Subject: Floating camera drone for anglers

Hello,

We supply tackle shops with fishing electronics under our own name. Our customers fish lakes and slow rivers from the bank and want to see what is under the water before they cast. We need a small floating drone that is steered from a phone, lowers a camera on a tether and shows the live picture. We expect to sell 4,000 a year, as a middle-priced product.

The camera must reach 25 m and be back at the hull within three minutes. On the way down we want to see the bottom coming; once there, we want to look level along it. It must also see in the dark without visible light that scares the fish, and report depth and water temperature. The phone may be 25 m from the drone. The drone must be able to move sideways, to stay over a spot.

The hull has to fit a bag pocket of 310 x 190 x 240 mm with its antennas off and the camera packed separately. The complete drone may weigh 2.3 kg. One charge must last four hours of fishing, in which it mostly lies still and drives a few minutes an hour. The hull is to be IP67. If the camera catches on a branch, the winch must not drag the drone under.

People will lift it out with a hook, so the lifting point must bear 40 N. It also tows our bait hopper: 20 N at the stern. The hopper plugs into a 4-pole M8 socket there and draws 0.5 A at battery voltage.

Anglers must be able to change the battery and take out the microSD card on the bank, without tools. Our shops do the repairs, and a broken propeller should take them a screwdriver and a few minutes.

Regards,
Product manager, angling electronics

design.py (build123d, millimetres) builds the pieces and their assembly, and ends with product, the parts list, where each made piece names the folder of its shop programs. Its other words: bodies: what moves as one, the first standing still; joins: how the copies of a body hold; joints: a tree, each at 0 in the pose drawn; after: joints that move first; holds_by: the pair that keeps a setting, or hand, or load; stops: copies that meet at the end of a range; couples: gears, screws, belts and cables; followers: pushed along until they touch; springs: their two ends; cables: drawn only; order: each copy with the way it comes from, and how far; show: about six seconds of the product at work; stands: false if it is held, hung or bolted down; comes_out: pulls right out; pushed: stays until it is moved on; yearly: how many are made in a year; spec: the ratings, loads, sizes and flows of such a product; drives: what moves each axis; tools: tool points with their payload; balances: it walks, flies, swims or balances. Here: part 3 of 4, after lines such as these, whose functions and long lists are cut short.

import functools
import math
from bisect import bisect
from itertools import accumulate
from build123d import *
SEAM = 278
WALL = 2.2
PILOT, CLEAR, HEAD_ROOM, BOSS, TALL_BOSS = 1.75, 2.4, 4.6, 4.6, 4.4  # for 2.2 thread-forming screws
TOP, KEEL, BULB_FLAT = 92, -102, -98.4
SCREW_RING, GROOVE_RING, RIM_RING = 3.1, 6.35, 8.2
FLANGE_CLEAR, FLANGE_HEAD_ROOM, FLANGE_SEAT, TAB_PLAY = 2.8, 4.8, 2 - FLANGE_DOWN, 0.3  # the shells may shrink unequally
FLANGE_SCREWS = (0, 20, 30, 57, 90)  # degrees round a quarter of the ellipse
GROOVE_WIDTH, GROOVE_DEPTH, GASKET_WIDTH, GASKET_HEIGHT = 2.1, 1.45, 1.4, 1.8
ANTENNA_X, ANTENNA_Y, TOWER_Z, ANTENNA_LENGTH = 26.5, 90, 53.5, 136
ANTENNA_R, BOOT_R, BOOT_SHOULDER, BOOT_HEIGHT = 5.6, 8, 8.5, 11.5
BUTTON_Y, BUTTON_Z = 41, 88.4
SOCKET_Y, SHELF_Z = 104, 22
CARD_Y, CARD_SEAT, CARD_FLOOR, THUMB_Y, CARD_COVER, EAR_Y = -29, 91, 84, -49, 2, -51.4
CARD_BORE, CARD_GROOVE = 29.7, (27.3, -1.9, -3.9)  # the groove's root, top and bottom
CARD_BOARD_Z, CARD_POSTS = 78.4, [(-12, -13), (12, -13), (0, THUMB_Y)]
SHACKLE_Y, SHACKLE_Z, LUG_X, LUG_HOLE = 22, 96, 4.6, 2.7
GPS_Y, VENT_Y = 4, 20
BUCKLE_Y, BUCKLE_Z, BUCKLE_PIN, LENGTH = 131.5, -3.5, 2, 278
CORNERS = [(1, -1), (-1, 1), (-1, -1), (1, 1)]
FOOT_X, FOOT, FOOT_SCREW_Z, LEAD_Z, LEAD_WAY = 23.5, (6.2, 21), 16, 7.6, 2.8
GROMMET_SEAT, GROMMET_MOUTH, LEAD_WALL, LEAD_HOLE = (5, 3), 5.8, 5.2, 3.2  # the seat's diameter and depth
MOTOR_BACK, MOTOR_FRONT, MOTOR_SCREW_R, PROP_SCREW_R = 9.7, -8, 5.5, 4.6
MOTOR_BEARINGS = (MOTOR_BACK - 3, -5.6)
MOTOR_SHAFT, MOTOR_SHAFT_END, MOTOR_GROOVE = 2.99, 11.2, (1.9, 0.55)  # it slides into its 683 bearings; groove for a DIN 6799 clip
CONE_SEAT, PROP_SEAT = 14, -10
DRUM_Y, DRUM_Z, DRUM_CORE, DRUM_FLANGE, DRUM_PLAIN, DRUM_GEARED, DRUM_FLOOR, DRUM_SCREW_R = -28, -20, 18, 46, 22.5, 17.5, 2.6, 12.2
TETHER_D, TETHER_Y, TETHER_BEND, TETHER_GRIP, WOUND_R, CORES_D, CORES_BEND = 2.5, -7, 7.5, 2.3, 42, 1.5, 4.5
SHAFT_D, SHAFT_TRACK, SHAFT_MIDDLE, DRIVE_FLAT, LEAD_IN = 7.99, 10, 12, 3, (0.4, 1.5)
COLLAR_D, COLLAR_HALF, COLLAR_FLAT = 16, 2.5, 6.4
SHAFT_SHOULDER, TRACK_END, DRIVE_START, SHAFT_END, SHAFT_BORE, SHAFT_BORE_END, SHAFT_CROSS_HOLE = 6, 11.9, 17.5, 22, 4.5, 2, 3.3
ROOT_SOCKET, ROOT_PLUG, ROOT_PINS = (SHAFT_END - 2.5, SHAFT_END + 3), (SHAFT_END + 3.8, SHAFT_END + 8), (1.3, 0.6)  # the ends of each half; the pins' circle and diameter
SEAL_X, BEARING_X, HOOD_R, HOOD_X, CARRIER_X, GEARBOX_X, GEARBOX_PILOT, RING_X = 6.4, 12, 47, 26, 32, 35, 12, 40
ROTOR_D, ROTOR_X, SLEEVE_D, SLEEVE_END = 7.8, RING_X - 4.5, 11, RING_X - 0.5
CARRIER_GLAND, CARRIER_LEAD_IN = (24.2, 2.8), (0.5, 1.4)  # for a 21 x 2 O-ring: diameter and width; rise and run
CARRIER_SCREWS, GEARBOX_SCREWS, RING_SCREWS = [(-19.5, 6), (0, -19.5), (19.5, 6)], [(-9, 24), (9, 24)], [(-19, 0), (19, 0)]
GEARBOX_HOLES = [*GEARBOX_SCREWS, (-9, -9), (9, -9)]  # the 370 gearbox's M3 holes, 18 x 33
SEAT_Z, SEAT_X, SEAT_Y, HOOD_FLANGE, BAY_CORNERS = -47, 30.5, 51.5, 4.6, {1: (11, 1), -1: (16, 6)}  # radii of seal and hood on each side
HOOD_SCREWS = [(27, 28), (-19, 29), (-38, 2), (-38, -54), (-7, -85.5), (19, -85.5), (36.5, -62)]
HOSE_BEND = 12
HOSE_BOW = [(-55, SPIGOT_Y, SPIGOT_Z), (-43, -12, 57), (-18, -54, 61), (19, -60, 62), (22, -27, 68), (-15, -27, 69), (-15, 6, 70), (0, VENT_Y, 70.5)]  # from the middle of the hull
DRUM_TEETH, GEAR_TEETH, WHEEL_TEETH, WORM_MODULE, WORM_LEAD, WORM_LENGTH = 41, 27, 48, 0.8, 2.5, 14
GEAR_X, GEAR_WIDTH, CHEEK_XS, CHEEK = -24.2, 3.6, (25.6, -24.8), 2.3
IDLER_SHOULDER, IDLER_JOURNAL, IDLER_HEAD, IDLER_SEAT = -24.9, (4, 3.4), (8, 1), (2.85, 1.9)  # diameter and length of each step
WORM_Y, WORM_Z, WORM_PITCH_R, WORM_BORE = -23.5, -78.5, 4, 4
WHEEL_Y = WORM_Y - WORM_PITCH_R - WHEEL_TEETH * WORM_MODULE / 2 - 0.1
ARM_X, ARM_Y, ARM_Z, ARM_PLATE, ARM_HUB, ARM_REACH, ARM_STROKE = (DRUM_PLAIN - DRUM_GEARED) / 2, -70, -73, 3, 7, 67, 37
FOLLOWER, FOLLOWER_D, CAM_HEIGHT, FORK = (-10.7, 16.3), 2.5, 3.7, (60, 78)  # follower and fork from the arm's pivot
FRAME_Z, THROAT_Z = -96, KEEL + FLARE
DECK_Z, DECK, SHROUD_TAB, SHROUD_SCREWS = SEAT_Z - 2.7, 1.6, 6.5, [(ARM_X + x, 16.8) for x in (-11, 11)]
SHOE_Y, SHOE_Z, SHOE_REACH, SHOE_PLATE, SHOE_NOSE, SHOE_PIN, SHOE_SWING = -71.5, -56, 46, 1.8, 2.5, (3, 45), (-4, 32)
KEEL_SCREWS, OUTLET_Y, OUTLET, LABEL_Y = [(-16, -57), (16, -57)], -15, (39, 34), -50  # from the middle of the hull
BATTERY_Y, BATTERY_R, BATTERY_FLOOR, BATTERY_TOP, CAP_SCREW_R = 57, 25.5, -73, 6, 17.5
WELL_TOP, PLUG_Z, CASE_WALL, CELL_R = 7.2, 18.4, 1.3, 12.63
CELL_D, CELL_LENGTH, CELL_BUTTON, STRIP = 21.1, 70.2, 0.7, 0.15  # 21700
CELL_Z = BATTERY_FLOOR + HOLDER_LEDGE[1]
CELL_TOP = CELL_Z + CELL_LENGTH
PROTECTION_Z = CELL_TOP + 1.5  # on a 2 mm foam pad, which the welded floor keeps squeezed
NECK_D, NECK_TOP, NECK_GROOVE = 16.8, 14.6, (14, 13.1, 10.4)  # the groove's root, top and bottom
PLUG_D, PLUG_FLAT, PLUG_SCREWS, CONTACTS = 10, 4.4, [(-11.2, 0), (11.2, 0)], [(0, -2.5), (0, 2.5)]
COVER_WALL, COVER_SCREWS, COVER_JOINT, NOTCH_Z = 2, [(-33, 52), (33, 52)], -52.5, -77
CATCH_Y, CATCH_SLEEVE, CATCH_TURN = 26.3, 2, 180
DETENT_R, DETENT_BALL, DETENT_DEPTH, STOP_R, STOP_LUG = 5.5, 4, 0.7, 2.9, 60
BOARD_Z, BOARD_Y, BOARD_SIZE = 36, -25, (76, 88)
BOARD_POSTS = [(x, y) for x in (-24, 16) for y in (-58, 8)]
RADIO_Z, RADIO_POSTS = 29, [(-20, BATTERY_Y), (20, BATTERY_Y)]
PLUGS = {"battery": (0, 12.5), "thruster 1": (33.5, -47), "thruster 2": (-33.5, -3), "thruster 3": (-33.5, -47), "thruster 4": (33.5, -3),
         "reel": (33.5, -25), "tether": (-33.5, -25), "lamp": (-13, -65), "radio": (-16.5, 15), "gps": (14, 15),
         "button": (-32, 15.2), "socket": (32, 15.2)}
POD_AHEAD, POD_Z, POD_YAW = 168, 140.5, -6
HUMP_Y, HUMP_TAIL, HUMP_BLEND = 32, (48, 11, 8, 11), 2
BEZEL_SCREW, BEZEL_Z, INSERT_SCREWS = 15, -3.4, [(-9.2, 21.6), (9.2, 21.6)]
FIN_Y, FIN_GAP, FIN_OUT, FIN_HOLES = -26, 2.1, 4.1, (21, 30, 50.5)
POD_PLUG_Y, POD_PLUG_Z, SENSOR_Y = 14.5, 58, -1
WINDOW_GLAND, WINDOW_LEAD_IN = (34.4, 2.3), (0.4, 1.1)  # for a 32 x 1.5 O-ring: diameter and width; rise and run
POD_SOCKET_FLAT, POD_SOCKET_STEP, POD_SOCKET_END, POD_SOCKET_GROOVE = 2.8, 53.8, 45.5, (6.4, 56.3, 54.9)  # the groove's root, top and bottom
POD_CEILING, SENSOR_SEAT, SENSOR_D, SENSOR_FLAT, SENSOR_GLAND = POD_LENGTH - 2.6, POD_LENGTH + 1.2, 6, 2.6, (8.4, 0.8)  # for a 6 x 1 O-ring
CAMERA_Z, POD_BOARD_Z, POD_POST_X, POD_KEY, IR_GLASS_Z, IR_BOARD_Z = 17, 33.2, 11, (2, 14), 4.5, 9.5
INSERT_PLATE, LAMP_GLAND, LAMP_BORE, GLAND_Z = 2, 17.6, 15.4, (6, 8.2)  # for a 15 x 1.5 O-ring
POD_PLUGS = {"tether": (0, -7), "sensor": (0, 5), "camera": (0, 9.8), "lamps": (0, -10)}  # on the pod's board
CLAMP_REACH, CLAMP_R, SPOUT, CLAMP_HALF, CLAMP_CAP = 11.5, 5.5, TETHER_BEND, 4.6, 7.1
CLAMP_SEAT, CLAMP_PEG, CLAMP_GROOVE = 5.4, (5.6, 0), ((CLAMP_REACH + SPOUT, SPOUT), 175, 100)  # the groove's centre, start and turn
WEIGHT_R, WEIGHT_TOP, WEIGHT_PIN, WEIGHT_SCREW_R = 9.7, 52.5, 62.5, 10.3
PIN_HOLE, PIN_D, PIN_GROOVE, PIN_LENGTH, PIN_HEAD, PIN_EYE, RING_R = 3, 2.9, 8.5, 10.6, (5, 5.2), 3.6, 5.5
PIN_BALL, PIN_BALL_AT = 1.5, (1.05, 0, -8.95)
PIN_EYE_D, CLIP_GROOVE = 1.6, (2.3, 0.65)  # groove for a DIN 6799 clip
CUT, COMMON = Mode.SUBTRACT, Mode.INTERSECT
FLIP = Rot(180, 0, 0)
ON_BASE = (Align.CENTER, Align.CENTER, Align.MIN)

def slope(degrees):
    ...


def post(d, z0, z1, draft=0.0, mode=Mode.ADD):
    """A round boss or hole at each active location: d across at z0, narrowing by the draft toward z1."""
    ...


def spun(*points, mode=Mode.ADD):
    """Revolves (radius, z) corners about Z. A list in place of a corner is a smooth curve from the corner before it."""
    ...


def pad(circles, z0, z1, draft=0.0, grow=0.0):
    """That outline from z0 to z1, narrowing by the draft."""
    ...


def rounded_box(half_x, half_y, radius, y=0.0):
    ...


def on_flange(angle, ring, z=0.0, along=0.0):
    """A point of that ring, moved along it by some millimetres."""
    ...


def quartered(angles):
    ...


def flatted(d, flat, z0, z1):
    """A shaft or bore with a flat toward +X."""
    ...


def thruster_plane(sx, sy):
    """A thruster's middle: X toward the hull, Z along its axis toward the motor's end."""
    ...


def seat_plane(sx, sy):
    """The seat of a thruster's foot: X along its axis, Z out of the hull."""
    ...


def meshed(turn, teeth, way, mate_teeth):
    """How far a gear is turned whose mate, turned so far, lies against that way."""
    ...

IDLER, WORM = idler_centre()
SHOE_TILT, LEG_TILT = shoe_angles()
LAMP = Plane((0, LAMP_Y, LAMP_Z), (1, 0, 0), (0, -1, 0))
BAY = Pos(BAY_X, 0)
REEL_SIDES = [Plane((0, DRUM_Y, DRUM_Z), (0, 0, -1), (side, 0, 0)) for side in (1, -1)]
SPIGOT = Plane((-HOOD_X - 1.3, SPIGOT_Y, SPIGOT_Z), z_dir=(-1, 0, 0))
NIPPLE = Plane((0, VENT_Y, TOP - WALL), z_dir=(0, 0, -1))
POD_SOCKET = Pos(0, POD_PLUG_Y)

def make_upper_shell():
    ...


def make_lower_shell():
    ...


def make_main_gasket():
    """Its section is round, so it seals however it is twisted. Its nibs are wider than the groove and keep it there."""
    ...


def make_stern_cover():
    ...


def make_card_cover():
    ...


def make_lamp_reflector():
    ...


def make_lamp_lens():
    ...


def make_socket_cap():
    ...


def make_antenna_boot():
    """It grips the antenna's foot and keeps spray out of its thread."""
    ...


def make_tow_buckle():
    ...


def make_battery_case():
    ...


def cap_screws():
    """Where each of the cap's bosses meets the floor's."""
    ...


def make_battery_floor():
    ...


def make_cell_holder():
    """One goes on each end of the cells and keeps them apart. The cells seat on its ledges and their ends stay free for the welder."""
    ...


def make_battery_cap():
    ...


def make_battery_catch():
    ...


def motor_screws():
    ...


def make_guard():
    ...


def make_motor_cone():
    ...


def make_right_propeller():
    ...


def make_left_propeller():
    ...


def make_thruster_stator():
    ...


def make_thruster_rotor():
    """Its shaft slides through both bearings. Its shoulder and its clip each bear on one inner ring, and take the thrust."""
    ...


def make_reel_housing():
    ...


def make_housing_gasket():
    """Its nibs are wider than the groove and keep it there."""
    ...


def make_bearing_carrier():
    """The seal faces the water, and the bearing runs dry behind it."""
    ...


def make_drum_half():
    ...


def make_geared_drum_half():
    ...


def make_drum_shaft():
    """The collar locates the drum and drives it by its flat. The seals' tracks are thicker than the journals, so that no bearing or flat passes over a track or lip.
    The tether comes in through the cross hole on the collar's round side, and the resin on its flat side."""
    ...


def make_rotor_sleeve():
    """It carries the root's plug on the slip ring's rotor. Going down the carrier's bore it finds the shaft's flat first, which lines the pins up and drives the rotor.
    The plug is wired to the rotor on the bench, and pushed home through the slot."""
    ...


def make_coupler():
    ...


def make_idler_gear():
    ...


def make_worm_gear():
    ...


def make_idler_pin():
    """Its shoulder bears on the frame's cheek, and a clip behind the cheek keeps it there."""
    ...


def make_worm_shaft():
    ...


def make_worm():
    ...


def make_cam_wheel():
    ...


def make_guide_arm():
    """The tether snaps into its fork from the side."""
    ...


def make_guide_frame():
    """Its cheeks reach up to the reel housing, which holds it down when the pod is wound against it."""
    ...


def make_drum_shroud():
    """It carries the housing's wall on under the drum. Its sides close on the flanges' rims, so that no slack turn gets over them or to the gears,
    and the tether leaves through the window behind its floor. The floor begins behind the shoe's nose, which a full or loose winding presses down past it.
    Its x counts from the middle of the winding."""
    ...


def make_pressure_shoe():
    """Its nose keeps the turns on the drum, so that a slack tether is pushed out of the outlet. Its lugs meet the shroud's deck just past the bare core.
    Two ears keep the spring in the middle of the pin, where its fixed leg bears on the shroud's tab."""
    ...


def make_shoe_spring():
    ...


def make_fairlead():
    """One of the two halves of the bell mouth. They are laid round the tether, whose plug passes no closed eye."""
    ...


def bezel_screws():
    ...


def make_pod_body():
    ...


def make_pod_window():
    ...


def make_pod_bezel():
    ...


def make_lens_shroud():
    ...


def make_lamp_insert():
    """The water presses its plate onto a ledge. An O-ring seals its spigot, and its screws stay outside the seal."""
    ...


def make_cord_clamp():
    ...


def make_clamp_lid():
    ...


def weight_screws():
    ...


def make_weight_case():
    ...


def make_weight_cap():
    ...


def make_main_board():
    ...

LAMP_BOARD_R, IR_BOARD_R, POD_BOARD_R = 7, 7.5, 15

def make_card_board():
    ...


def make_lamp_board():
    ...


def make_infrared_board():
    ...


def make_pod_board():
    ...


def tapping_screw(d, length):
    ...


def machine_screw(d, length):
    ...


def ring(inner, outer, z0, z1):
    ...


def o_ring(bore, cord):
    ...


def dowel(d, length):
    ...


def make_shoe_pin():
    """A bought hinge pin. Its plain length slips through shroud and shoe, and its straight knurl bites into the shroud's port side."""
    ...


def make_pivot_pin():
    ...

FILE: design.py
def make_release_pin():
    r, head, (x, _, z) = PIN_D / 2, PIN_HEAD[0] / 2, PIN_BALL_AT
    with BuildPart() as pin:
        spun((0, -PIN_LENGTH), (r - 0.3, -PIN_LENGTH), (r, 0.3 - PIN_LENGTH), (r, 0), (head, 0), (head, PIN_HEAD[1] - 0.4), (head - 0.4, PIN_HEAD[1]), (0, PIN_HEAD[1]))
        with Locations(Plane.YZ * Pos(0, PIN_EYE)):
            post(PIN_EYE_D, -3, 3, mode=CUT)
        with Locations(Plane.YZ * Pos(0, z)):
            post(PIN_BALL + 0.04, x - PIN_BALL, r, mode=CUT)
    return pin.part


def make_plunger():
    with BuildPart() as plunger:
        spun((2.02, 0), (2.8, 0), (2.8, 1), (2.5, 1), (2.5, 5.7), (2.2, 6), (0, 6), (0, 5), (2.02, 5))
    return plunger.part


@functools.cache
def ball(d):
    with BuildPart() as part:
        Sphere(d / 2)
    return part.part


def make_vent_hose():
    """It is long enough to be pushed on and clipped while the upper shell lies upside down beside the hull. In the shut hull it rises all the way, in a loop over the board."""
    start, end = ((place * Pos(0, 0, 0.5)).position for place in (BAY * SPIGOT.location, NIPPLE.location))
    corners, edges, here = [start, *(Vector(p) for p in HOSE_BOW), end], [], start
    for before, corner, after in zip(corners, corners[1:], corners[2:]):
        coming, going = (corner - before).normalized(), (after - corner).normalized()
        reach = HOSE_BEND * slope(coming.get_angle(going) / 2)
        edges += [Edge.make_line(here, corner - coming * reach), Edge.make_tangent_arc(corner - coming * reach, coming, here := corner + going * reach)]
    with BuildPart() as hose:
        for radius, mode in ((3, Mode.ADD), (2, CUT)):
            with BuildSketch(Plane(start, z_dir=SPIGOT.z_dir)):
                Circle(radius)
            sweep(path=Wire([*edges, Edge.make_line(here, end)]), mode=mode)
    return hose.part


def make_spring_pin():
    with BuildPart() as pin:
        spun((0.7, 0), (0.85, 0), (1.02, 0.5), (1.02, 19.5), (0.85, 20), (0.7, 20))
    return pin.part


def make_shackle_pin():
    with BuildPart() as pin:
        add(dowel(2.5, 14))
        with Locations((0, 0, 14)):
            Box(0.5, 3, 1.4, mode=CUT)
    return pin.part


def make_lead_grommet():
    """Its ribs seal in the seat and its lips on the lead; the valleys between them give the rubber room."""
    floor = -GROMMET_SEAT[1]
    with BuildPart() as grommet:
        spun((1.4, floor - 0.3), (2.2, floor), (2.75, floor + 0.7), (2.2, floor + 1.4), (2.75, floor + 2.1), (2.2, floor + 2.8),
             (1.4, floor + 2.8), (1.05, floor + 2.1), (1.4, floor + 1.4), (1.05, floor + 0.7), (1.4, floor))
    return grommet.part


def make_tether_potting():
    """Resin fills the shaft's bore from the root's socket up, round the separate cores and the end of the jacket. It is cast before the drum goes on, and carries no load."""
    with BuildPart() as resin:
        post(SHAFT_BORE - 0.04, -ROOT_SOCKET[0], SHAFT_BORE_END)
        with Locations(Plane.YZ):
            post(SHAFT_CROSS_HOLE - 0.04, 0.3 - COLLAR_D / 2, COLLAR_FLAT)
            post(TETHER_D + 0.02, -CORES_BEND, -COLLAR_D / 2, mode=CUT)
        post(CORES_D + 0.02, -CORES_BEND, -SHAFT_END, mode=CUT)
        add(Plane.XZ * Pos(-CORES_BEND, -CORES_BEND) * Solid.make_torus(CORES_BEND, CORES_D / 2 + 0.01, major_angle=90), mode=CUT)
    return resin.part


def make_root_socket():
    (start, face), (circle, d) = ROOT_SOCKET, ROOT_PINS
    with BuildPart() as socket:
        post(SHAFT_BORE - 0.06, start, SHAFT_END)
        add(flatted(7.8, DRIVE_FLAT - 0.05, SHAFT_END, face))
        with PolarLocations(circle, 6):
            post(d + 0.02, face, SHAFT_END, mode=CUT)
    return socket.part


def make_root_plug():
    (face, back), (circle, d) = ROOT_PLUG, ROOT_PINS
    with BuildPart() as plug:
        add(flatted(7.56, 2.8, face, back))
        with PolarLocations(circle, 6):
            post(d, face, SHAFT_END + 0.5)
    return plug.part


@functools.cache
def nut(d, across, height):
    with BuildPart() as part:
        with BuildSketch():
            RegularPolygon(across / 2, 6, major_radius=False)
            Circle(d / 2, mode=CUT)
        extrude(amount=height)
    return part.part


@functools.cache
def make_e_clip(groove=CLIP_GROOVE[0]):
    outside, thick = {1.9: (4.5, 0.5), 2.3: (6, 0.6)}[groove]  # DIN 6799
    reach, throat, mouth = outside / 2 + 0.2, groove / 2 - 0.25, groove / 2 + 0.15
    with BuildPart() as clip:
        with BuildSketch():
            Circle(outside / 2)
            Circle(groove / 2, mode=CUT)
            Polygon((0, -throat), (reach, -mouth), (reach, mouth), (0, throat), align=None, mode=CUT)
        extrude(amount=thick)
    return clip.part


def make_antenna():
    with BuildPart() as antenna:
        spun((4.8, 0), (ANTENNA_R, 0), (ANTENNA_R, 52), [(5.4, 60), (4.1, 76), (2.9, 90)], (2.7, ANTENNA_LENGTH - 9.4), (2.4, ANTENNA_LENGTH - 9), (2.7, ANTENNA_LENGTH - 8.6),
             (2.7, ANTENNA_LENGTH - 2.7), [(1.9, ANTENNA_LENGTH - 0.8), (0, ANTENNA_LENGTH)], (0, 9), (3.175, 9), (3.175, 2.4), (4.8, 2.4))
    return antenna.part


def make_antenna_base():
    with BuildPart() as base:
        spun((0, -10), (2, -10), (2, -WALL - 2), (4.8, -WALL - 2), (4.8, -WALL), (3.175, -WALL), (3.175, 8.5), (0, 8.5))
    return base.part


def make_power_button():
    with BuildPart() as button:
        spun((0, -16), (5, -16), (5, -11), (6, -11), (6, 0), (7.2, 0), (7.2, 0.6), (6.2, 1.5), (4.9, 1.5), (4.9, 0.7), (4.3, 0.7), (4.3, 1.5), (0, 1.5))
    return button.part


def make_stern_socket():
    with BuildPart() as socket:
        spun((0, -11), (3, -11), (3, -7), (4, -7), (4, 0), (5.5, 0), (5.5, 1.6), (4, 1.6), (4, 5.6), (2.8, 5.6), (2.8, 1), (0, 1))
    return socket.part


def make_thumb_screw():
    with BuildPart() as screw:
        spun((0, -5), (1, -5), (1, 0), (2.5, 0), (2.5, 1.4), (1.7, 1.8), (1.7, 3.6), (3.6, 4), (3.6, 5.7), (3.2, 6), (0, 6))
        with PolarLocations(3.7, 16):
            post(0.7, 3.5, 6, mode=CUT)
    return screw.part


def make_shackle():
    half = LUG_X + 1.4
    with BuildPart() as shackle:
        with BuildLine():
            Line((-half, 0), (-half, 9.8))
            RadiusArc((-half, 9.8), (half, 9.8), half)
            Line((half, 9.8), (half, 0))
        with BuildSketch(Plane.XZ):
            with Locations((-half, 0)):
                Circle(1.15)
        sweep()
        with Locations(Plane.YZ):
            for side in (1, -1):
                post(5.2, side * (half - 1.25), side * (half + 1.25))
            post(2.5, -8, 8, mode=CUT)
    return shackle.part


def make_gps_module():
    with BuildPart() as module:
        Box(22, 20, 2.6, align=ON_BASE)
        Box(18, 18, 6.6, align=ON_BASE)
    return module.part


def make_radio_module():
    with BuildPart() as module:
        Box(48, 30, 1.2, align=ON_BASE)
        Box(30, 22, 4, align=ON_BASE)
        with Locations(*((x, 0) for x, _ in RADIO_POSTS)):
            post(CLEAR, 0, 2, mode=CUT)
    return module.part


def make_hull_plug():
    roof = PLUG_Z + WALL
    with BuildPart() as plug:
        add(flatted(PLUG_D, PLUG_FLAT, PLUG_Z, roof))
        add(pad([(0, 2.5, 4.5), (0, -2.5, 4.5), *((x, y, 2.8) for x, y in PLUG_SCREWS)], roof, roof + 2))
        post(9, roof, roof + 6.6)
        with Locations(*PLUG_SCREWS):
            post(CLEAR, roof, roof + 2, mode=CUT)
        with Locations(*CONTACTS):
            spun((0, PLUG_Z), (1, PLUG_Z), (1, PLUG_Z - 7), (0.4, PLUG_Z - 8.2), (0, PLUG_Z - 8.2))
    return plug.part

def make_battery_socket():
    face = PLUG_Z - 1.2
    with BuildPart() as socket:
        add(flatted(PLUG_D, PLUG_FLAT, BATTERY_TOP - 1.5, face))
        spun((PLUG_D / 2 - 0.6, face), (PLUG_D / 2 + 0.2, face), (PLUG_D / 2 + 0.2, face - 0.8), mode=CUT)
        post(12.6, BATTERY_TOP - 1.5, PROTECTION_Z + 1)
        with Locations(*CONTACTS):
            spun((0, face), (1.6, face), (1.03, face - 0.8), (1.03, face - 8.5), (0, face - 8.5), mode=CUT)
    return socket.part


def make_cell():
    shoulder = CELL_LENGTH - CELL_BUTTON
    with BuildPart() as cell:
        spun((0, 0), (10, 0), (CELL_D / 2, 0.5), (CELL_D / 2, shoulder - 0.5), (10, shoulder), (4, shoulder), (4, CELL_LENGTH), (0, CELL_LENGTH))
    return cell.part


def make_nickel_strip():
    with BuildPart() as strip:
        Box(28, 8, STRIP, align=ON_BASE)
    return strip.part


def make_protection_board():
    with BuildPart() as board:
        post(40, 0, 1)
        with Locations((0, -10), (0, 10)):
            Box(22, 7, 2.6, align=ON_BASE)
    return board.part


def make_gearmotor():
    with BuildPart() as motor:
        add(pad(rounded_box(16, 23, 3, 8), GEARBOX_X, GEARBOX_X + 21.5))
        post(GEARBOX_PILOT - 0.03, GEARBOX_X, GEARBOX_X - 2.5)
        with Locations(Plane((0, 0, GEARBOX_X + 12.3), z_dir=(0, 1, 0))):
            post(24.4, 31, 62)
            post(21, 62, 69)
        post(6.04, GEARBOX_X - 3, GEARBOX_X + 15, mode=CUT)
        with Locations(*GEARBOX_HOLES):
            post(3, GEARBOX_X, GEARBOX_X + 6.5, mode=CUT)
    return motor.part


def make_gearmotor_shaft():
    with BuildPart() as shaft:
        post(6, GEARBOX_X - 2.6, GEARBOX_X + 14.9)
        add(flatted(6, 2.5, SHAFT_END + 0.5, GEARBOX_X - 2.6))
    return shaft.part


def make_slip_ring():
    with BuildPart() as case:
        add(pad([(0, 2, 6), (0, -2, 6), *((x, y, 2.8) for x, y in RING_SCREWS)], RING_X, RING_X + 2))
        post(15.5, RING_X, RING_X + 15)
        post(4.1, RING_X, RING_X + 12, mode=CUT)
        with Locations(*RING_SCREWS):
            post(CLEAR, RING_X, RING_X + 2, mode=CUT)
    return case.part


def make_slip_ring_rotor():
    with BuildPart() as rotor:
        post(ROTOR_D, ROTOR_X, RING_X - 0.1)
        post(4, RING_X - 0.1, RING_X + 11.9)
    return rotor.part


def make_shaft_seal():
    with BuildPart() as seal:
        spun((8.62, 0.6), (8.62, 5), (6, 5), (4.92, 1.4), (5.6, 0.5), (6.4, 3.6), (7.3, 3.6), (7.3, 0), (8.3, 0))
    return seal.part


def make_camera():
    with BuildPart() as camera:
        with BuildSketch(Plane.XY.offset(CAMERA_Z)):
            Circle(POD_BOARD_R)
            Rectangle(40, 22, mode=COMMON)
            with Locations((POD_POST_X, 0), (-POD_POST_X, 0)):
                Circle(CLEAR / 2, mode=CUT)
        extrude(amount=1.2)
        with Locations((0, 0, CAMERA_Z - 4)):
            Box(14.5, 14.5, 8)
        spun((0, -2.6), [(2.2, -2.2), (4, -1.3)], (5.6, -2), (7, -2), (7, 4), (6, 4), (6, CAMERA_Z - 8), (0, CAMERA_Z - 8))  # M12 x 0.5 lens
    return camera.part


def make_pod_socket():
    root, top, bottom = POD_SOCKET_GROOVE[0] / 2, *POD_SOCKET_GROOVE[1:]
    with BuildPart() as socket:
        spun((0, POD_SOCKET_STEP), (3.94, POD_SOCKET_STEP), (3.94, bottom), (root, bottom), (root, top), (3.94, top), (3.94, POD_PLUG_Z), (0, POD_PLUG_Z))
        add(flatted(7.74, POD_SOCKET_FLAT, POD_SOCKET_END, POD_SOCKET_STEP))
        post(10.6, POD_PLUG_Z, POD_PLUG_Z + 1.5)
        post(8, POD_PLUG_Z, POD_PLUG_Z + 7)
    return socket.part


def make_tether_plug():
    z = POD_PLUG_Z + 1.5
    with BuildPart() as plug:
        spun((4, z), (5.7, z), (5.7, z + 6.5), (4.3, z + 7), (4.2, z + 15), (3.6, z + 16), (0, z + 16), (0, z + 5.8), (4, z + 5.8))
        with PolarLocations(6.6, 10):
            post(2.6, z, z + 7, mode=CUT)
    return plug.part


def make_depth_sensor():
    neck, face = SENSOR_SEAT - SENSOR_GLAND[1] - 0.4, SENSOR_SEAT + 1.8
    with BuildPart() as sensor:
        spun((0, neck), (SENSOR_D / 2, neck), (SENSOR_D / 2, SENSOR_SEAT), (5, SENSOR_SEAT), (5, face - 0.3), (4.7, face), (1.5, face), (1.5, face - 1), (0, face - 1))
        add(flatted(SENSOR_D, SENSOR_FLAT, POD_CEILING - 3, neck))
    return sensor.part


def make_lead_core():
    with BuildPart() as core:
        spun((0, 4), [(5.4, 6.3), (7.75, 11.7)], (8.2, WEIGHT_TOP - 0.05), (0, WEIGHT_TOP - 0.05))
    return core.part


def disc(d, height):
    with BuildPart() as part:
        post(d, 0, height)
    return part.part


# ---- Places

HULL = Pos(0, 0, SEAM)
THRUSTERS = [HULL * thruster_plane(*corner).location for corner in CORNERS]
SEATS = [HULL * seat_plane(*corner).location for corner in CORNERS]
REEL, REEL_OTHER_SIDE = (HULL * BAY * side.location for side in REEL_SIDES)
WHEEL, ARM = HULL * BAY * Pos(0, WHEEL_Y, WORM_Z), HULL * BAY * Pos(ARM_X, ARM_Y, ARM_Z)
ROOT, SHROUD = REEL * Rot(0, 0, 180), HULL * BAY * Pos(ARM_X, 0)
SHOE = SHROUD * Pos(0, SHOE_Y, SHOE_Z)
CATCH = HULL * Pos(0, CATCH_Y, BULB_FLAT)
IDLER_TURN = meshed(0, DRUM_TEETH, IDLER, GEAR_TEETH)
WORM_GEAR_TURN = meshed(IDLER_TURN, GEAR_TEETH, WORM - IDLER, GEAR_TEETH)
BATTERY = HULL * Pos(0, BATTERY_Y)
CELLS = [BATTERY * spot * (Pos(0, 0, CELL_TOP) * FLIP if k == 1 else Pos(0, 0, CELL_Z)) for k, spot in enumerate(PolarLocations(CELL_R, 3, 30, rotate=False))]
AFT = Vector(0, 1).rotate(Axis.Z, POD_YAW)
POD = Plane(Vector(0, TETHER_Y, POD_Z) - AFT * POD_AHEAD, Vector(-AFT.Y, AFT.X), AFT).location
POD_PINS = [POD * Plane((0, FIN_Y, z), (0, 0, way), (-1, 0, 0)).location for z, way in zip(FIN_HOLES, (-1, 1, 1))]
CORD_TOP = (POD_PINS[0] * Pos(CLAMP_REACH, SPOUT)).position
WEIGHT = Pos(CORD_TOP.X, CORD_TOP.Y, 0) * Rot(0, 0, POD_YAW)
WEIGHT_CLAMP = WEIGHT * Plane((0, 0, WEIGHT_PIN), (0, 0, 1), (1, 0, 0)).location
CLAMPS = [POD_PINS[2], POD_PINS[0], WEIGHT_CLAMP]
PIVOT_PIN, *PINS = (place * Pos(0, 0, FIN_OUT + 0.07) for place in (*POD_PINS, WEIGHT_CLAMP))
ACROSS = Plane.YZ.location

if __name__ == "__main__":
    short_screw, middle_screw, long_screw = (tapping_screw(2.2, length) for length in (6.5, 7.5, 9.5))
    guard, motor_cone, stator, rotor = make_guard(), make_motor_cone(), make_thruster_stator(), make_thruster_rotor()
    right_propeller, left_propeller = make_right_propeller(), make_left_propeller()
    carrier, shaft_seal, fairlead, cell, strip = make_bearing_carrier(), make_shaft_seal(), make_fairlead(), make_cell(), make_nickel_strip()
    antenna, antenna_base, boot, release_pin = make_antenna(), make_antenna_base(), make_antenna_boot(), make_release_pin()
    clamp, clamp_lid, cell_holder, grommet = make_cord_clamp(), make_clamp_lid(), make_cell_holder(), make_lead_grommet()
    towers = [HULL * Pos(side * ANTENNA_X, ANTENNA_Y, TOWER_Z) for side in (1, -1)]
    reel_sides = (REEL, REEL_OTHER_SIDE)
    assembly = Compound(children=[
        HULL * make_lower_shell(),  # Lower shell-1
        HULL * make_upper_shell(),  # Upper shell-1
        HULL * Pos(0, 0, GASKET_HEIGHT / 2 - GROOVE_DEPTH) * make_main_gasket(),  # Main gasket-1
        *[HULL * Pos(on_flange(a, SCREW_RING, FLANGE_SEAT)) * FLIP * tapping_screw(2.2, 13) for a in quartered(FLANGE_SCREWS)],  # Flange screw
        HULL * make_stern_cover(),  # Stern cover-1
        *[HULL * Pos(x, y, COVER_JOINT - 2) * FLIP * short_screw for x, y in COVER_SCREWS],  # Cover screw
        HULL * Pos(0, BUCKLE_Y, BUCKLE_Z) * make_tow_buckle(),  # Tow buckle-1
        HULL * Pos(-10, BUCKLE_Y, BUCKLE_Z) * ACROSS * make_spring_pin(),  # Buckle pin-1
        HULL * Pos(0, CARD_Y, CARD_SEAT) * make_card_cover(),  # Card cover-1
        HULL * Pos(0, CARD_Y, CARD_SEAT + sum(CARD_GROOVE[1:]) / 2) * o_ring(27, 1.5),  # Card cover O-ring-1
        HULL * Pos(0, THUMB_Y, CARD_SEAT) * ring(2, 3, -4, 0),  # Thread insert-1
        HULL * Pos(0, THUMB_Y, CARD_SEAT + CARD_COVER) * make_thumb_screw(),  # Thumb screw-1
        HULL * Pos(0, 0, CARD_BOARD_Z) * make_card_board(),  # Card board-1
        *[HULL * Pos(x, y, CARD_BOARD_Z) * FLIP * short_screw for x, y in CARD_POSTS],  # Card board screw
        HULL * LAMP.location * make_lamp_reflector(),  # Lamp reflector-1
        HULL * LAMP.location * Pos(0, 0, 1.5) * make_lamp_lens(),  # Lamp lens-1
        HULL * LAMP.location * Pos(0, 0, -6.7) * make_lamp_board(),  # Lamp board-1
        HULL * Pos(0, BUTTON_Y, BUTTON_Z) * make_power_button(),  # Power button-1
        HULL * Pos(0, BUTTON_Y, BUTTON_Z + 0.6 - 1.25 * WALL - 2.4) * nut(12, 14, 2.4),  # Button nut-1
        HULL * Pos(0, SHACKLE_Y, SHACKLE_Z) * make_shackle(),  # Shackle-1
        HULL * Pos(-7, SHACKLE_Y, SHACKLE_Z) * ACROSS * make_shackle_pin(),  # Shackle pin-1
        HULL * Pos(0, GPS_Y, TOP - WALL - 6.6) * make_gps_module(),  # GPS module-1
        *[place * antenna_base for place in towers],  # Antenna base
        *[place * nut(6.35, 8, 2) for place in towers],  # Antenna nut
        *[place * antenna for place in towers],  # Antenna
        *[place * boot for place in towers],  # Antenna boot
        HULL * Pos(0, SOCKET_Y, SHELF_Z) * make_stern_socket(),  # Stern socket-1
        HULL * Pos(0, SOCKET_Y, SHELF_Z - WALL - 2.4) * nut(8, 10, 2.4),  # Socket nut-1
        HULL * Pos(0, SOCKET_Y, SHELF_Z) * make_socket_cap(),  # Socket cap-1
        *[place * guard for place in THRUSTERS],  # Guard
        *[place * Pos(z, 0, 2.1) * tapping_screw(2.9, 9.5) for place in SEATS for z in (-FOOT_SCREW_Z, FOOT_SCREW_Z)],  # Foot screw
        *[place * Pos(LEAD_Z, 0) * grommet for place in SEATS],  # Lead grommet
        *[place * stator for place in THRUSTERS],  # Thruster stator
        *[place * rotor for place in THRUSTERS],  # Thruster rotor
        *[place * Pos(0, 0, z) * ring(3, 4.3, 0, 3) for place in THRUSTERS for z in MOTOR_BEARINGS],  # Motor bearing inner ring
        *[place * Pos(0, 0, z) * ring(4.7, 7, 0, 3) for place in THRUSTERS for z in MOTOR_BEARINGS],  # Motor bearing outer ring
        *[place * Pos(0, 0, MOTOR_BACK + 0.1) * make_e_clip(MOTOR_GROOVE[0]) for place in THRUSTERS],  # Rotor clip
        *[place * motor_cone for place in THRUSTERS],  # Motor cone
        *[place * spot * Pos(0, 0, CONE_SEAT) * machine_screw(2, 8) for place in THRUSTERS for spot in motor_screws()],  # Motor screw
        *[place * right_propeller for place in THRUSTERS[:2]],  # Right propeller
        *[place * left_propeller for place in THRUSTERS[2:]],  # Left propeller
        *[place * Pos(x, 0, PROP_SEAT) * FLIP * machine_screw(2, 4) for place in THRUSTERS for x in (PROP_SCREW_R, -PROP_SCREW_R)],  # Propeller screw
        HULL * BAY * make_reel_housing(),  # Reel housing-1
        HULL * BAY * Pos(0, 0, SEAT_Z + GROOVE_DEPTH - GASKET_HEIGHT) * make_housing_gasket(),  # Housing gasket-1
        *[HULL * BAY * Pos(x, y, SEAT_Z - 1 + HOOD_FLANGE) * long_screw for x, y in HOOD_SCREWS],  # Housing screw
        HULL * make_vent_hose(),  # Vent hose-1
        *[HULL * place * ring(5.9, 7.1, 1.5, 5.5) for place in (BAY * SPIGOT.location, NIPPLE.location)],  # Hose clip
        *[place * carrier for place in reel_sides],  # Bearing carrier
        *[place * Pos(0, 0, CARRIER_X - CARRIER_LEAD_IN[1] - CARRIER_GLAND[1] / 2) * o_ring(21, 2) for place in reel_sides],  # Carrier O-ring
        *[place * Pos(x, y, GEARBOX_X) * middle_screw for place in reel_sides for x, y in CARRIER_SCREWS],  # Carrier screw
        *[place * Pos(0, 0, BEARING_X) * ring(8, 10.6, 0, 5) for place in reel_sides],  # Drum bearing inner ring
        *[place * Pos(0, 0, BEARING_X) * ring(11, 16, 0, 5) for place in reel_sides],  # Drum bearing outer ring
        *[place * Pos(0, 0, SEAL_X) * shaft_seal for place in reel_sides],  # Shaft seal
        REEL * make_drum_shaft(),  # Drum shaft-1
        REEL * make_tether_potting(),  # Tether potting-1
        REEL * make_drum_half(),  # Drum half-1
        REEL * FLIP * make_geared_drum_half(),  # Geared drum half-1
        *[REEL * spot * Pos(0, 0, DRUM_FLOOR) * middle_screw for spot in PolarLocations(DRUM_SCREW_R, 3)],  # Drum screw
        REEL * ring(2 * DRUM_CORE + 0.5, 2 * WOUND_R, 0.05 - DRUM_GEARED, DRUM_PLAIN - 0.05),  # Wound tether-1
        REEL * make_coupler(),  # Coupler-1
        REEL * make_gearmotor(),  # Gearmotor-1
        REEL * make_gearmotor_shaft(),  # Gearmotor shaft-1
        *[REEL * Pos(x, y, CARRIER_X) * FLIP * machine_screw(3, 8) for x, y in GEARBOX_SCREWS],  # Gearmotor screw
        REEL_OTHER_SIDE * make_slip_ring(),  # Slip ring-1
        REEL_OTHER_SIDE * make_slip_ring_rotor(),  # Slip ring rotor-1
        *[REEL_OTHER_SIDE * Pos(x, y, RING_X + 2) * short_screw for x, y in RING_SCREWS],  # Slip ring screw
        REEL_OTHER_SIDE * make_rotor_sleeve(),  # Rotor sleeve-1
        REEL_OTHER_SIDE * make_root_socket(),  # Root socket-1
        REEL_OTHER_SIDE * make_root_plug(),  # Root plug-1
        *[HULL * Pos(0, TETHER_Y, THROAT_Z) * Rot(0, 0, turn) * Rot(-90, 0, 0) * fairlead for turn in (0, 180)],  # Fairlead
        HULL * BAY * make_guide_frame(),  # Guide frame-1
        *[HULL * Pos(x, y, FRAME_Z - 2) * FLIP * long_screw for x, y in KEEL_SCREWS],  # Keel screw
        REEL * Pos(IDLER.X, IDLER.Y, IDLER_SHOULDER) * make_idler_pin(),  # Idler pin-1
        REEL * Pos(IDLER.X, IDLER.Y, IDLER_SHOULDER - IDLER_SEAT[1] - 0.62) * Rot(0, 0, 90) * make_e_clip(),  # Idler clip-1
        REEL * Pos(IDLER.X, IDLER.Y, GEAR_X) * Rot(0, 0, IDLER_TURN) * make_idler_gear(),  # Idler gear-1
        REEL * Pos(WORM.X, WORM.Y, GEAR_X) * Rot(0, 0, WORM_GEAR_TURN) * make_worm_gear(),  # Worm gear-1
        REEL * Pos(WORM.X, WORM.Y, CHEEK_XS[1] - CHEEK) * Rot(0, 0, WORM_GEAR_TURN) * make_worm_shaft(),  # Worm shaft-1
        REEL * Pos(WORM) * Rot(0, 0, -90) * make_worm(),  # Worm-1
        WHEEL * make_cam_wheel(),  # Cam wheel-1
        ARM * make_guide_arm(),  # Guide arm-1
        ARM * Pos(*FOLLOWER, -3.4) * dowel(FOLLOWER_D, 8),  # Follower pin-1
        *[place * ring(2.7, 6, 0, 0.5) for place in (WHEEL * Pos(0, 0, 1.75), ARM * Pos(0, 0, ARM_HUB + 0.15))],  # Guide washer
        *[place * short_screw for place in (WHEEL * Pos(0, 0, 2.25), ARM * Pos(0, 0, ARM_HUB + 0.65))],  # Guide screw
        SHROUD * make_drum_shroud(),  # Drum shroud-1
        *[HULL * BAY * Pos(x, y, DECK_Z + DECK) * short_screw for x, y in SHROUD_SCREWS],  # Shroud screw
        SHOE * Rot(SHOE_TILT, 0, 0) * make_pressure_shoe(),  # Pressure shoe-1
        SHOE * ACROSS * Pos(0, 0, -SHOE_PIN[1] / 2) * make_shoe_pin(),  # Shoe pin-1
        SHOE * ACROSS * make_shoe_spring(),  # Shoe spring-1
        HULL * Pos(0, 0, BOARD_Z) * make_main_board(),  # Main board-1
        *[HULL * Pos(x, y, BOARD_Z + 1.6) * long_screw for x, y in BOARD_POSTS],  # Main board screw
        BATTERY * Pos(0, 0, RADIO_Z) * make_radio_module(),  # Radio module-1
        *[HULL * Pos(x, y, RADIO_Z + 1.2) * short_screw for x, y in RADIO_POSTS],  # Radio screw
        BATTERY * make_hull_plug(),  # Hull plug-1
        *[BATTERY * Pos(x, y, PLUG_Z + WALL + 2) * middle_screw for x, y in PLUG_SCREWS],  # Plug screw
        BATTERY * make_battery_case(),  # Battery case-1
        BATTERY * make_battery_floor(),  # Battery floor-1
        HULL * make_battery_cap(),  # Battery cap-1
        *[BATTERY * spot * Pos(0, 0, -2) * FLIP * short_screw for spot in cap_screws()],  # Battery screw
        *[place * cell for place in CELLS],  # Cell
        *[place * ring(9, 20, CELL_LENGTH - CELL_BUTTON, CELL_LENGTH) for place in CELLS],  # Cell insulator
        *[BATTERY * place * cell_holder for place in (Pos(0, 0, CELL_Z), Pos(0, 0, CELL_TOP) * Rot(0, 180, 0))],  # Cell holder
        BATTERY * Pos(0, CELL_R / 2, CELL_Z - STRIP) * strip,  # Nickel strip-1
        BATTERY * Rot(0, 0, 120) * Pos(0, CELL_R / 2, CELL_TOP) * strip,  # Nickel strip-2
        BATTERY * Pos(0, -CELL_R, CELL_Z - STRIP) * strip,  # Nickel strip-3
        BATTERY * Rot(0, 0, 120) * Pos(0, -CELL_R, CELL_TOP) * strip,  # Nickel strip-4
        BATTERY * Pos(0, 0, CELL_TOP) * disc(30, 2),  # Cell pad-1
        BATTERY * Pos(0, 0, PROTECTION_Z) * make_protection_board(),  # Protection board-1
        BATTERY * make_battery_socket(),  # Battery socket-1
        BATTERY * Pos(0, 0, NECK_TOP) * nut(PLUG_D, 12, 2.4),  # Battery nut-1
        BATTERY * Pos(0, 0, sum(NECK_GROOVE[1:]) / 2) * o_ring(13.5, 2),  # Battery O-ring-1
        CATCH * Pos(0, 0, -0.05) * make_battery_catch(),  # Battery catch-1
        CATCH * Pos(DETENT_R, 0) * make_plunger(),  # Catch plunger-1
        CATCH * Pos(DETENT_R, 0, DETENT_BALL / 2 - DETENT_DEPTH - 0.04) * ball(DETENT_BALL),  # Plunger ball-1
        CATCH * ring(2.3, 3, -CATCH_SLEEVE, 0),  # Catch sleeve-1
        CATCH * Pos(0, 0, -CATCH_SLEEVE) * FLIP * middle_screw,  # Catch screw-1
        POD * make_pod_body(),  # Pod body-1
        POD * make_pod_window(),  # Pod window-1
        POD * Pos(0, 0, WINDOW_LEAD_IN[1] + WINDOW_GLAND[1] / 2) * o_ring(32, 1.5),  # Window O-ring-1
        POD * make_pod_bezel(),  # Pod bezel-1
        *[POD * spot * Pos(0, 0, BEZEL_Z) * FLIP * long_screw for spot in bezel_screws()],  # Bezel screw
        POD * make_lens_shroud(),  # Lens shroud-1
        POD * make_camera(),  # Camera-1

        *[POD * Pos(x, 0) * ring(CLEAR, 4, CAMERA_Z + 1.2, POD_BOARD_Z) for x in (POD_POST_X, -POD_POST_X)],  # Camera spacer
        POD * Pos(0, 0, POD_BOARD_Z + 1.2) * FLIP * make_pod_board(),  # Pod board-1
        *[POD * Pos(x, 0, CAMERA_Z) * FLIP * tapping_screw(2.2, 25) for x in (POD_POST_X, -POD_POST_X)],  # Camera screw
        POD * make_lamp_insert(),  # Lamp insert-1
        POD * Pos(0, HUMP_Y, sum(GLAND_Z) / 2) * o_ring(15, 1.5),  # Insert O-ring-1
        *[POD * Pos(x, y, 1) * FLIP * tapping_screw(1.6, 6.5) for x, y in INSERT_SCREWS],  # Insert screw
        POD * Pos(0, HUMP_Y, IR_GLASS_Z) * disc(13, 1.5),  # Infrared glass-1
        POD * Pos(0, HUMP_Y, IR_BOARD_Z + 1.2) * FLIP * make_infrared_board(),  # Infrared board-1
        POD * Pos(0, SENSOR_Y) * make_depth_sensor(),  # Depth sensor-1
        POD * Pos(0, SENSOR_Y, SENSOR_SEAT - SENSOR_GLAND[1] / 2) * o_ring(6, 1),  # Sensor O-ring-1
        POD * Pos(0, SENSOR_Y, POD_CEILING - 2) * nut(SENSOR_D, 8, 2),  # Sensor nut-1
        POD * POD_SOCKET * make_pod_socket(),  # Pod socket-1
        POD * POD_SOCKET * Pos(0, 0, sum(POD_SOCKET_GROOVE[1:]) / 2) * o_ring(6.3, 1),  # Socket O-ring-1
        POD * POD_SOCKET * make_tether_plug(),  # Tether plug-1
        *[place * clamp for place in CLAMPS],  # Cord clamp
        *[place * clamp_lid for place in CLAMPS],  # Clamp lid
        *[place * Pos(CLAMP_REACH, 0, -CLAMP_SEAT) * FLIP * tapping_screw(1.6, 11) for place in CLAMPS],  # Clamp screw
        PIVOT_PIN * make_pivot_pin(),  # Pivot pin-1
        PIVOT_PIN * Pos(0, 0, -PIN_GROOVE - 0.62) * make_e_clip(),  # Pin clip-1
        *[place * release_pin for place in PINS],  # Release pin
        *[place * Pos(PIN_BALL_AT) * ball(PIN_BALL) for place in PINS],  # Pin ball
        *[place * Pos(0, 0.3 - RING_R, PIN_EYE) * o_ring(2 * RING_R - 0.8, 0.8) for place in PINS[:2]],  # Split ring
        WEIGHT * make_weight_case(),  # Weight case-1
        WEIGHT * make_lead_core(),  # Lead core-1
        WEIGHT * make_weight_cap(),  # Weight cap-1
        *[WEIGHT * spot * Pos(0, 0, WEIGHT_TOP + 2) * tapping_screw(1.6, 6.5) for spot in weight_screws()],  # Weight screw
    ])


# ---- Product

def made(name, material, finish, **more):
    return {name: {"folder": name.lower().replace(" ", "_"), "material": material, "finish": finish, **more}}


def bought(name, sold_as, finish="stainless steel", **more):
    return {name: {"bought": sold_as, "finish": finish, **more}}


def thread(male, d, pitch, z0, z1, x=0.0, y=0.0):
    return {"male": male, "d": d, "pitch": pitch, "from": [x, y, z0], "to": [x, y, z1]}


def copies(name, first, last=None):
    """The copies 1 to first, or first to last."""
    return [f"{name}-{k}" for k in (range(first, last + 1) if last else range(1, first + 1))]


def spot(place, *point):
    return list((place * Pos(*point)).position)


def way(place, *direction):
    return list(Vector(spot(place, *direction)) - place.position)


def put(names, direction=None, travel=30, **more):
    step = {"put": [names] if isinstance(names, str) else names, **more}
    return {**step, "from": direction, "travel": travel} if direction else step


def group(name, *steps):
    return {"group": name, "steps": list(steps)}


def hinge(name, on, moves, place, **more):
    return {"name": name, "type": "hinge", "on": on, "moves": moves, "at": list(place.position), "axis": way(place, 0, 0, 1), **more}


def cable(d, colour, *points):
    """Through points (body, place, point, direction), the last two as seen from the place."""
    return {"d": d, "finish": f"{colour} rubber", "through": [[body, spot(place, *at), way(place, *Vector(*heading).normalized())] for body, place, at, heading in points]}


def inside(*points):
    return [("hull", HULL, at, heading) for at, heading in points]


def in_pod(*points):
    return [("pod", POD, at, heading) for at, heading in points]


def in_pack(*points):
    return [("battery", BATTERY, at, heading) for at, heading in points]


def into_plug(name, dx, dy):
    """The bow in which a lead comes down into its plug on the main board from that side."""
    x, y = PLUGS[name]
    return inside(((x + 2 * dx, y + 2 * dy, BOARD_Z + 9), UP), ((x + dx, y + dy, BOARD_Z + 17), (-dx, -dy, 0)), ((x, y, BOARD_Z + 9), DOWN))


def pod_plug(name, height, heading):
    x, y = POD_PLUGS[name]
    return "pod", POD, (x, -y, POD_BOARD_Z + height), heading


UP, DOWN, PORT, STARBOARD, AHEAD, ASTERN = [0, 0, 1], [0, 0, -1], [1, 0, 0], [-1, 0, 0], [0, -1, 0], [0, 1, 0]
POD_FRONT, POD_BACK, POD_SIDE = way(POD, 0, 0, -1), way(POD, 0, 0, 1), way(POD, -1, 0, 0)
POD_OTHER_SIDE = way(POD, 1, 0, 0)
PROPELLERS = ["Right propeller-1", "Right propeller-2", "Left propeller-1", "Left propeller-2"]
TETHER_LENGTH, MEAN_WRAP = 28000, (DRUM_CORE + WOUND_R) / 2
BLACK, YELLOW = "#1c1c1e plastic", "#f7cf1e plastic"
STAINLESS = {"material": "stainless steel 316"}
THRUSTER_MOTOR = "flooded brushless outrunner motor 1610, resin-coated stator, 12 V 20 W"
REEL_MOTOR = "DC motor 370 with 150:1 worm gear and Hall encoder, 12 V 9 W, 60 rpm without load"
SLIP_RING = "flanged capsule slip ring 15.5 mm, 6 ways, 2 A, for 100 Mbit/s Ethernet"
RELEASE_PIN = "ball-detent pin 3 x 8.3 with eye, pulls out at 15 N"
PLUNGER = "press-in ball plunger 5 x 6, 4 mm ball, 3.3 to 11.4 N"
PINNED = [("middle pin", "pod", ["Pod body-1"]), ("rear pin", "pod", ["Pod body-1", "Clamp lid-1", "Cord clamp-1"]),
          ("weight pin", "weight", ["Weight cap-1", "Clamp lid-3", "Cord clamp-3"])]  # each pin's joint, its body, and what it passes through
PAYOUT = -math.radians(MEAN_WRAP)  # mm of tether a degree of the drum; it is 0.71 on the top layer and 0.34 on the core
TETHER_RANGE = (-30, TETHER_LENGTH - 200)


def thruster_steps(k):
    """The motor goes into its guard on the bench. Its crimped contacts pass the grommet, which the seat's floor holds back, and get their plug's housing inside the hull."""
    place, n = THRUSTERS[k], k + 1
    out, tail, nose = way(place, -1, 0, 0), way(place, 0, 0, 1), way(place, 0, 0, -1)
    bearing = lambda j: [f"Motor bearing {ring} ring-{j}" for ring in ("inner", "outer")]
    return [group(f"motor {n}", put(f"Thruster stator-{n}"), put(bearing(2 * n - 1), tail, 10), put(bearing(2 * n), nose, 10),
                  put(f"Thruster rotor-{n}", nose), put(f"Rotor clip-{n}", out, 10)),
            group(f"thruster {n}", put(f"Guard-{n}"), put(f"@motor {n}", nose)),
            put(f"Lead grommet-{n}", out, 10), put(f"@thruster {n}", out), put(copies("Foot screw", 2 * n - 1, 2 * n), out),
            put(f"Motor cone-{n}", tail, 15), put(copies("Motor screw", 3 * n - 2, 3 * n), tail, 20),
            put(PROPELLERS[k], nose), put(copies("Propeller screw", 2 * n - 1, 2 * n), nose, 20)]


def thruster_lead(k):
    (sx, sy), place = CORNERS[k], THRUSTERS[k]
    bow = [((sx * 37, -65, -31), (sx * 0.15, 0.6, 0.8)), ((sx * 42, -55, 8), (0, 0.3, 1))]
    stern = [((sx * 35, 69, -26.5), UP), ((sx * 44, 50, 12), (0, -0.8, 0.6))]
    return cable(2.4, "black", ("hull", place, (8.3, 0, LEAD_Z), (1, 0, 0)), ("hull", place, (FOOT_X + LEAD_WALL, 0, LEAD_Z), (1, 0, 0)),
                 *inside(*(bow if sy < 0 else stern)), *into_plug(f"thruster {k + 1}", *((sx * 4, 7) if sy < 0 else (sx * 8, 0))))


def clamp_steps(n):
    return group(f"clamp {n}", put(f"Cord clamp-{n}"), put(f"Clamp lid-{n}", POD_OTHER_SIDE, 12), put(f"Clamp screw-{n}", POD_OTHER_SIDE, 15))


def clamp_bend(body, place):
    return [(body, place, (CLAMP_REACH + SPOUT, 0, 0), (-1, 0, 0)), (body, place, (CLAMP_REACH, SPOUT, 0), (0, 1, 0))]


def release_joints(n):
    (name, on, (holder, *_)), place = PINNED[n - 1], PINS[n - 1]
    return [{"name": name, "type": "slide", "on": on, "moves": name, "at": list(place.position), "axis": way(place, 0, 0, 1), "range": [0, 14],
             "comes_out": True, "holds_by": [f"Pin ball-{n}", holder]},
            {"name": f"{name} ball", "type": "slide", "on": name, "moves": f"{name} ball", "at": spot(place, *PIN_BALL_AT), "axis": way(place, 1, 0, 0), "range": [-0.5, 0]}]


product = {
    "name": "Fish-finding surface drone with a winched camera pod",
    "yearly": 4000,
    "pieces": {
        **made("Lower shell", "PC-ABS", BLACK), **made("Upper shell", "ASA", YELLOW), **made("Stern cover", "PC-ABS", BLACK),
        **made("Main gasket", "silicone", "grey rubber"), **made("Tow buckle", "acetal (POM)", BLACK), **made("Card cover", "ASA", BLACK),
        **made("Lamp reflector", "ABS", "chrome"), **made("Lamp lens", "PC", "clear"), **made("Socket cap", "TPE", "black rubber"), **made("Antenna boot", "TPE", "black rubber"),
        **made("Guard", "PA6-GF30", BLACK), **made("Motor cone", "PA6-GF30", BLACK),
        **made("Right propeller", "PA6-GF30", BLACK), **made("Left propeller", "PA6-GF30", BLACK),
        **made("Reel housing", "PC-ABS", "dark grey plastic"), **made("Housing gasket", "silicone", "grey rubber"),
        **made("Bearing carrier", "PBT-GF30", "grey plastic"), **made("Drum shaft", "stainless steel 316", "stainless steel"),
        **made("Drum half", "acetal (POM)", BLACK), **made("Geared drum half", "acetal (POM)", BLACK), **made("Coupler", "sintered steel", "blackened steel"),
        **made("Idler pin", "stainless steel 304", "stainless steel"), **made("Worm shaft", "stainless steel 316", "stainless steel"),
        **made("Guide frame", "PBT-GF30", BLACK), **made("Fairlead", "acetal (POM)", BLACK), **made("Idler gear", "PBT-GF30", "white plastic"),
        **made("Worm gear", "acetal (POM)", "white plastic"), **made("Worm", "brass C360", "brass"),
        **made("Cam wheel", "acetal (POM)", "white plastic"), **made("Guide arm", "acetal (POM)", BLACK),
        **made("Drum shroud", "PBT-GF30", BLACK), **made("Pressure shoe", "acetal (POM)", "white plastic"), **made("Shoe spring", "stainless spring steel 301", "stainless steel"),
        **made("Rotor sleeve", "PC-ABS", "dark grey plastic"),
        **made("Battery case", "PC-ABS V0", BLACK), **made("Battery floor", "PC-ABS V0", BLACK, set=True), **made("Battery cap", "PC-ABS", BLACK),
        **made("Battery catch", "acetal (POM)", BLACK), **made("Cell holder", "PA6 V0", BLACK),
        **made("Pod body", "PC", BLACK), **made("Pod window", "PC", "clear"), **made("Pod bezel", "PC", BLACK), **made("Lens shroud", "ABS", BLACK),
        **made("Lamp insert", "PC", YELLOW), **made("Cord clamp", "PA6-GF30", BLACK), **made("Clamp lid", "PA6-GF30", BLACK),
        **made("Weight case", "ABS", BLACK), **made("Weight cap", "ABS", BLACK),
        **made("Main board", "FR4", "green"), **made("Card board", "FR4", "green"), **made("Lamp board", "FR4", "white"),
        **made("Pod board", "FR4", "green"), **made("Infrared board", "FR4", "red"),
        **{name: {"bought": f"TAPPING {size}", "finish": "stainless steel", **STAINLESS} for size, names in {
            "2.2x6.5": ("Cover screw", "Card board screw", "Radio screw", "Battery screw", "Guide screw", "Slip ring screw", "Shroud screw"),
            "2.2x7.5": ("Carrier screw", "Drum screw", "Plug screw", "Catch screw"), "2.9x9.5": ("Foot screw",),
            "2.2x9.5": ("Housing screw", "Keel screw", "Main board screw", "Bezel screw"), "2.2x13": ("Flange screw",),
            "2.2x25": ("Camera screw",), "1.6x6.5": ("Insert screw", "Weight screw"), "1.6x11": ("Clamp screw",)}.items() for name in names},
        # The machine screws come with a locking patch on their threads.
        **{name: {"bought": size, "finish": "stainless steel", **STAINLESS} for name, size in {
            "Motor screw": "ISO7045 M2x8", "Propeller screw": "ISO7045 M2x4", "Gearmotor screw": "ISO7045 M3x8",
            "Buckle pin": "coiled spring pin 2 x 20, light duty", "Follower pin": "ISO2338 2.5x8", "Idler clip": "DIN6799 2.3",
            "Shoe pin": "knurled hinge pin 3 x 45, with a straight knurl at one end",
            "Guide washer": "ISO7089 M2.5", "Rotor clip": "DIN6799 1.9", "Pin clip": "DIN6799 2.3", "Motor bearing inner ring": "BEARING 683", "Motor bearing outer ring": "BEARING 683",
            "Drum bearing inner ring": "BEARING 688", "Drum bearing outer ring": "BEARING 688"}.items()},
        **{name: {"bought": f"ORING {size}", "finish": "black rubber", "material": "rubber NBR"} for name, size in {
            "Card cover O-ring": "27x1.5", "Carrier O-ring": "21x2", "Battery O-ring": "13.5x2", "Window O-ring": "32x1.5", "Insert O-ring": "15x1.5",
            "Sensor O-ring": "6x1", "Socket O-ring": "6.3x1"}.items()},
        **bought("Thread insert", "INSERT M2x4", "brass"),
        **bought("Thumb screw", "knurled thumb screw M2x5", "black", grams=1, threads=[thread(True, 2, 0.4, 0, -5)], **STAINLESS),
        **bought("Power button", "sealed push button 12 mm with ring lamp, IP67, 36 V 2 A", grams=9, threads=[thread(True, 12, 0.75, 0, -11)], **STAINLESS),
        **bought("Button nut", "panel nut M12x0.75", grams=1, threads=[thread(False, 12, 0.75, 0, 2.4)], **STAINLESS),
        **bought("Shackle", "D shackle 2.5 mm", grams=2, **STAINLESS,
                 threads=[{"male": False, "d": 2.5, "pitch": 0.45, "from": [-LUG_X - 2.65, 0, 0], "to": [-LUG_X - 0.15, 0, 0]}]),
        **bought("Shackle pin", "slotted shackle pin M2.5 x 14", grams=0.5, threads=[thread(True, 2.5, 0.45, 0, 2.6)], **STAINLESS),
        **bought("GPS module", "GPS and compass module 22 x 20 with patch antenna, 5 V 0.2 W", "beige", grams=8, material="FR4"),
        **bought("Radio module", "dual-band Wi-Fi video router and recorder module 48 x 30 with 10/100 Ethernet port and SD host, 5 V 2.5 W", "tin", grams=12, material="FR4"),
        **bought("Antenna base", "sealed RP-SMA bulkhead jack with pigtail", "gold", grams=4, material="brass C360", threads=[thread(True, 6.35, 0.706, -WALL, 8.5)]),
        **bought("Antenna nut", "SMA nut 1/4-36", "gold", grams=0.5, material="brass C360", threads=[thread(False, 6.35, 0.706, 0, 2)]),
        **bought("Antenna", "dual-band whip antenna 136 mm, RP-SMA", BLACK, grams=12, material="ABS", threads=[thread(False, 6.35, 0.706, 2.4, 9)]),
        **bought("Stern socket", "sealed M8 panel socket, 4 pins, 30 V 3 A", "nickel", grams=5, material="brass C360", threads=[thread(True, 8, 0.5, 0, -7)]),
        **bought("Socket nut", "panel nut M8x0.5", "nickel", grams=1, material="brass C360", threads=[thread(False, 8, 0.5, 0, 2.4)]),
        **bought("Lead grommet", "ribbed cable seal for a 2.4 mm lead in a 5 mm bore", "black rubber", material="rubber EPDM"),
        **bought("Catch plunger", PLUNGER, grams=0.4, **STAINLESS), **bought("Plunger ball", PLUNGER, grams=0.3, **STAINLESS),
        **bought("Release pin", RELEASE_PIN, grams=1.2, **STAINLESS), **bought("Pin ball", RELEASE_PIN, grams=0.02, **STAINLESS),
        **bought("Pivot pin", "grooved clevis pin 3 x 10.6", "blackened steel", **STAINLESS),
        **bought("Vent hose", "silicone hose 4 x 6", "white rubber", material="silicone", tube=6),
        **bought("Hose clip", "spring hose clip 6 mm", grams=0.3, **STAINLESS),
        **bought("Root socket", "miniature round socket insert with flat and solder cups, 6 ways, 1 A", BLACK, grams=0.3, material="PBT-GF30"),
        **bought("Root plug", "miniature round plug insert with flat and solder cups, 6 pins, 1 A", BLACK, grams=0.4, material="PBT-GF30"),
        **bought("Catch sleeve", "spacer sleeve 2.3 x 3 x 2", **STAINLESS),
        **bought("Tether potting", "epoxy potting resin", "black", grams=0.4),
        **bought("Thruster stator", THRUSTER_MOTOR, "copper", grams=11, **STAINLESS,
                 threads=[thread(False, 2, 0.4, MOTOR_BACK, 5.6, *list(place.position)[:2]) for place in motor_screws()]),
        **bought("Thruster rotor", THRUSTER_MOTOR, "black", grams=9, **STAINLESS,
                 threads=[thread(False, 2, 0.4, MOTOR_FRONT, -6, x) for x in (PROP_SCREW_R, -PROP_SCREW_R)]),
        **bought("Shaft seal", "rotary shaft lip seal 10x17x5", "black rubber", material="rubber NBR"),
        **bought("Wound tether", "tether cable 2.5 mm x 28.5 m, 2 x 0.13 mm2, two 100 ohm pairs and aramid, wound", "black rubber", grams=215, material="TPU"),
        **bought("Gearmotor", REEL_MOTOR, "zinc steel", grams=160, material="zinc",
                 threads=[thread(False, 3, 0.5, GEARBOX_X, GEARBOX_X + 6.5, x, y) for x, y in GEARBOX_HOLES]),
        **bought("Gearmotor shaft", REEL_MOTOR, grams=6, **STAINLESS),
        **bought("Slip ring", SLIP_RING, BLACK, grams=9, material="ABS"),
        **bought("Slip ring rotor", SLIP_RING, "gold", grams=2, material="ABS"),
        **bought("Hull plug", "flanged potted battery plug with vent membrane, 2 pins, 20 A", "gold", grams=5, material="PA6-GF30 V0"),
        **bought("Battery socket", "potted M10 panel socket with solder pins, 2 pins, 20 A", "yellow plastic", grams=3, material="PA6-GF30 V0",
                 threads=[thread(True, PLUG_D, 0.75, NECK_TOP - 2, PLUG_Z - 1.2)]),
        **bought("Battery nut", "panel nut M10x0.75", "nickel", grams=1, material="brass C360", threads=[thread(False, PLUG_D, 0.75, 0, 2.4)]),
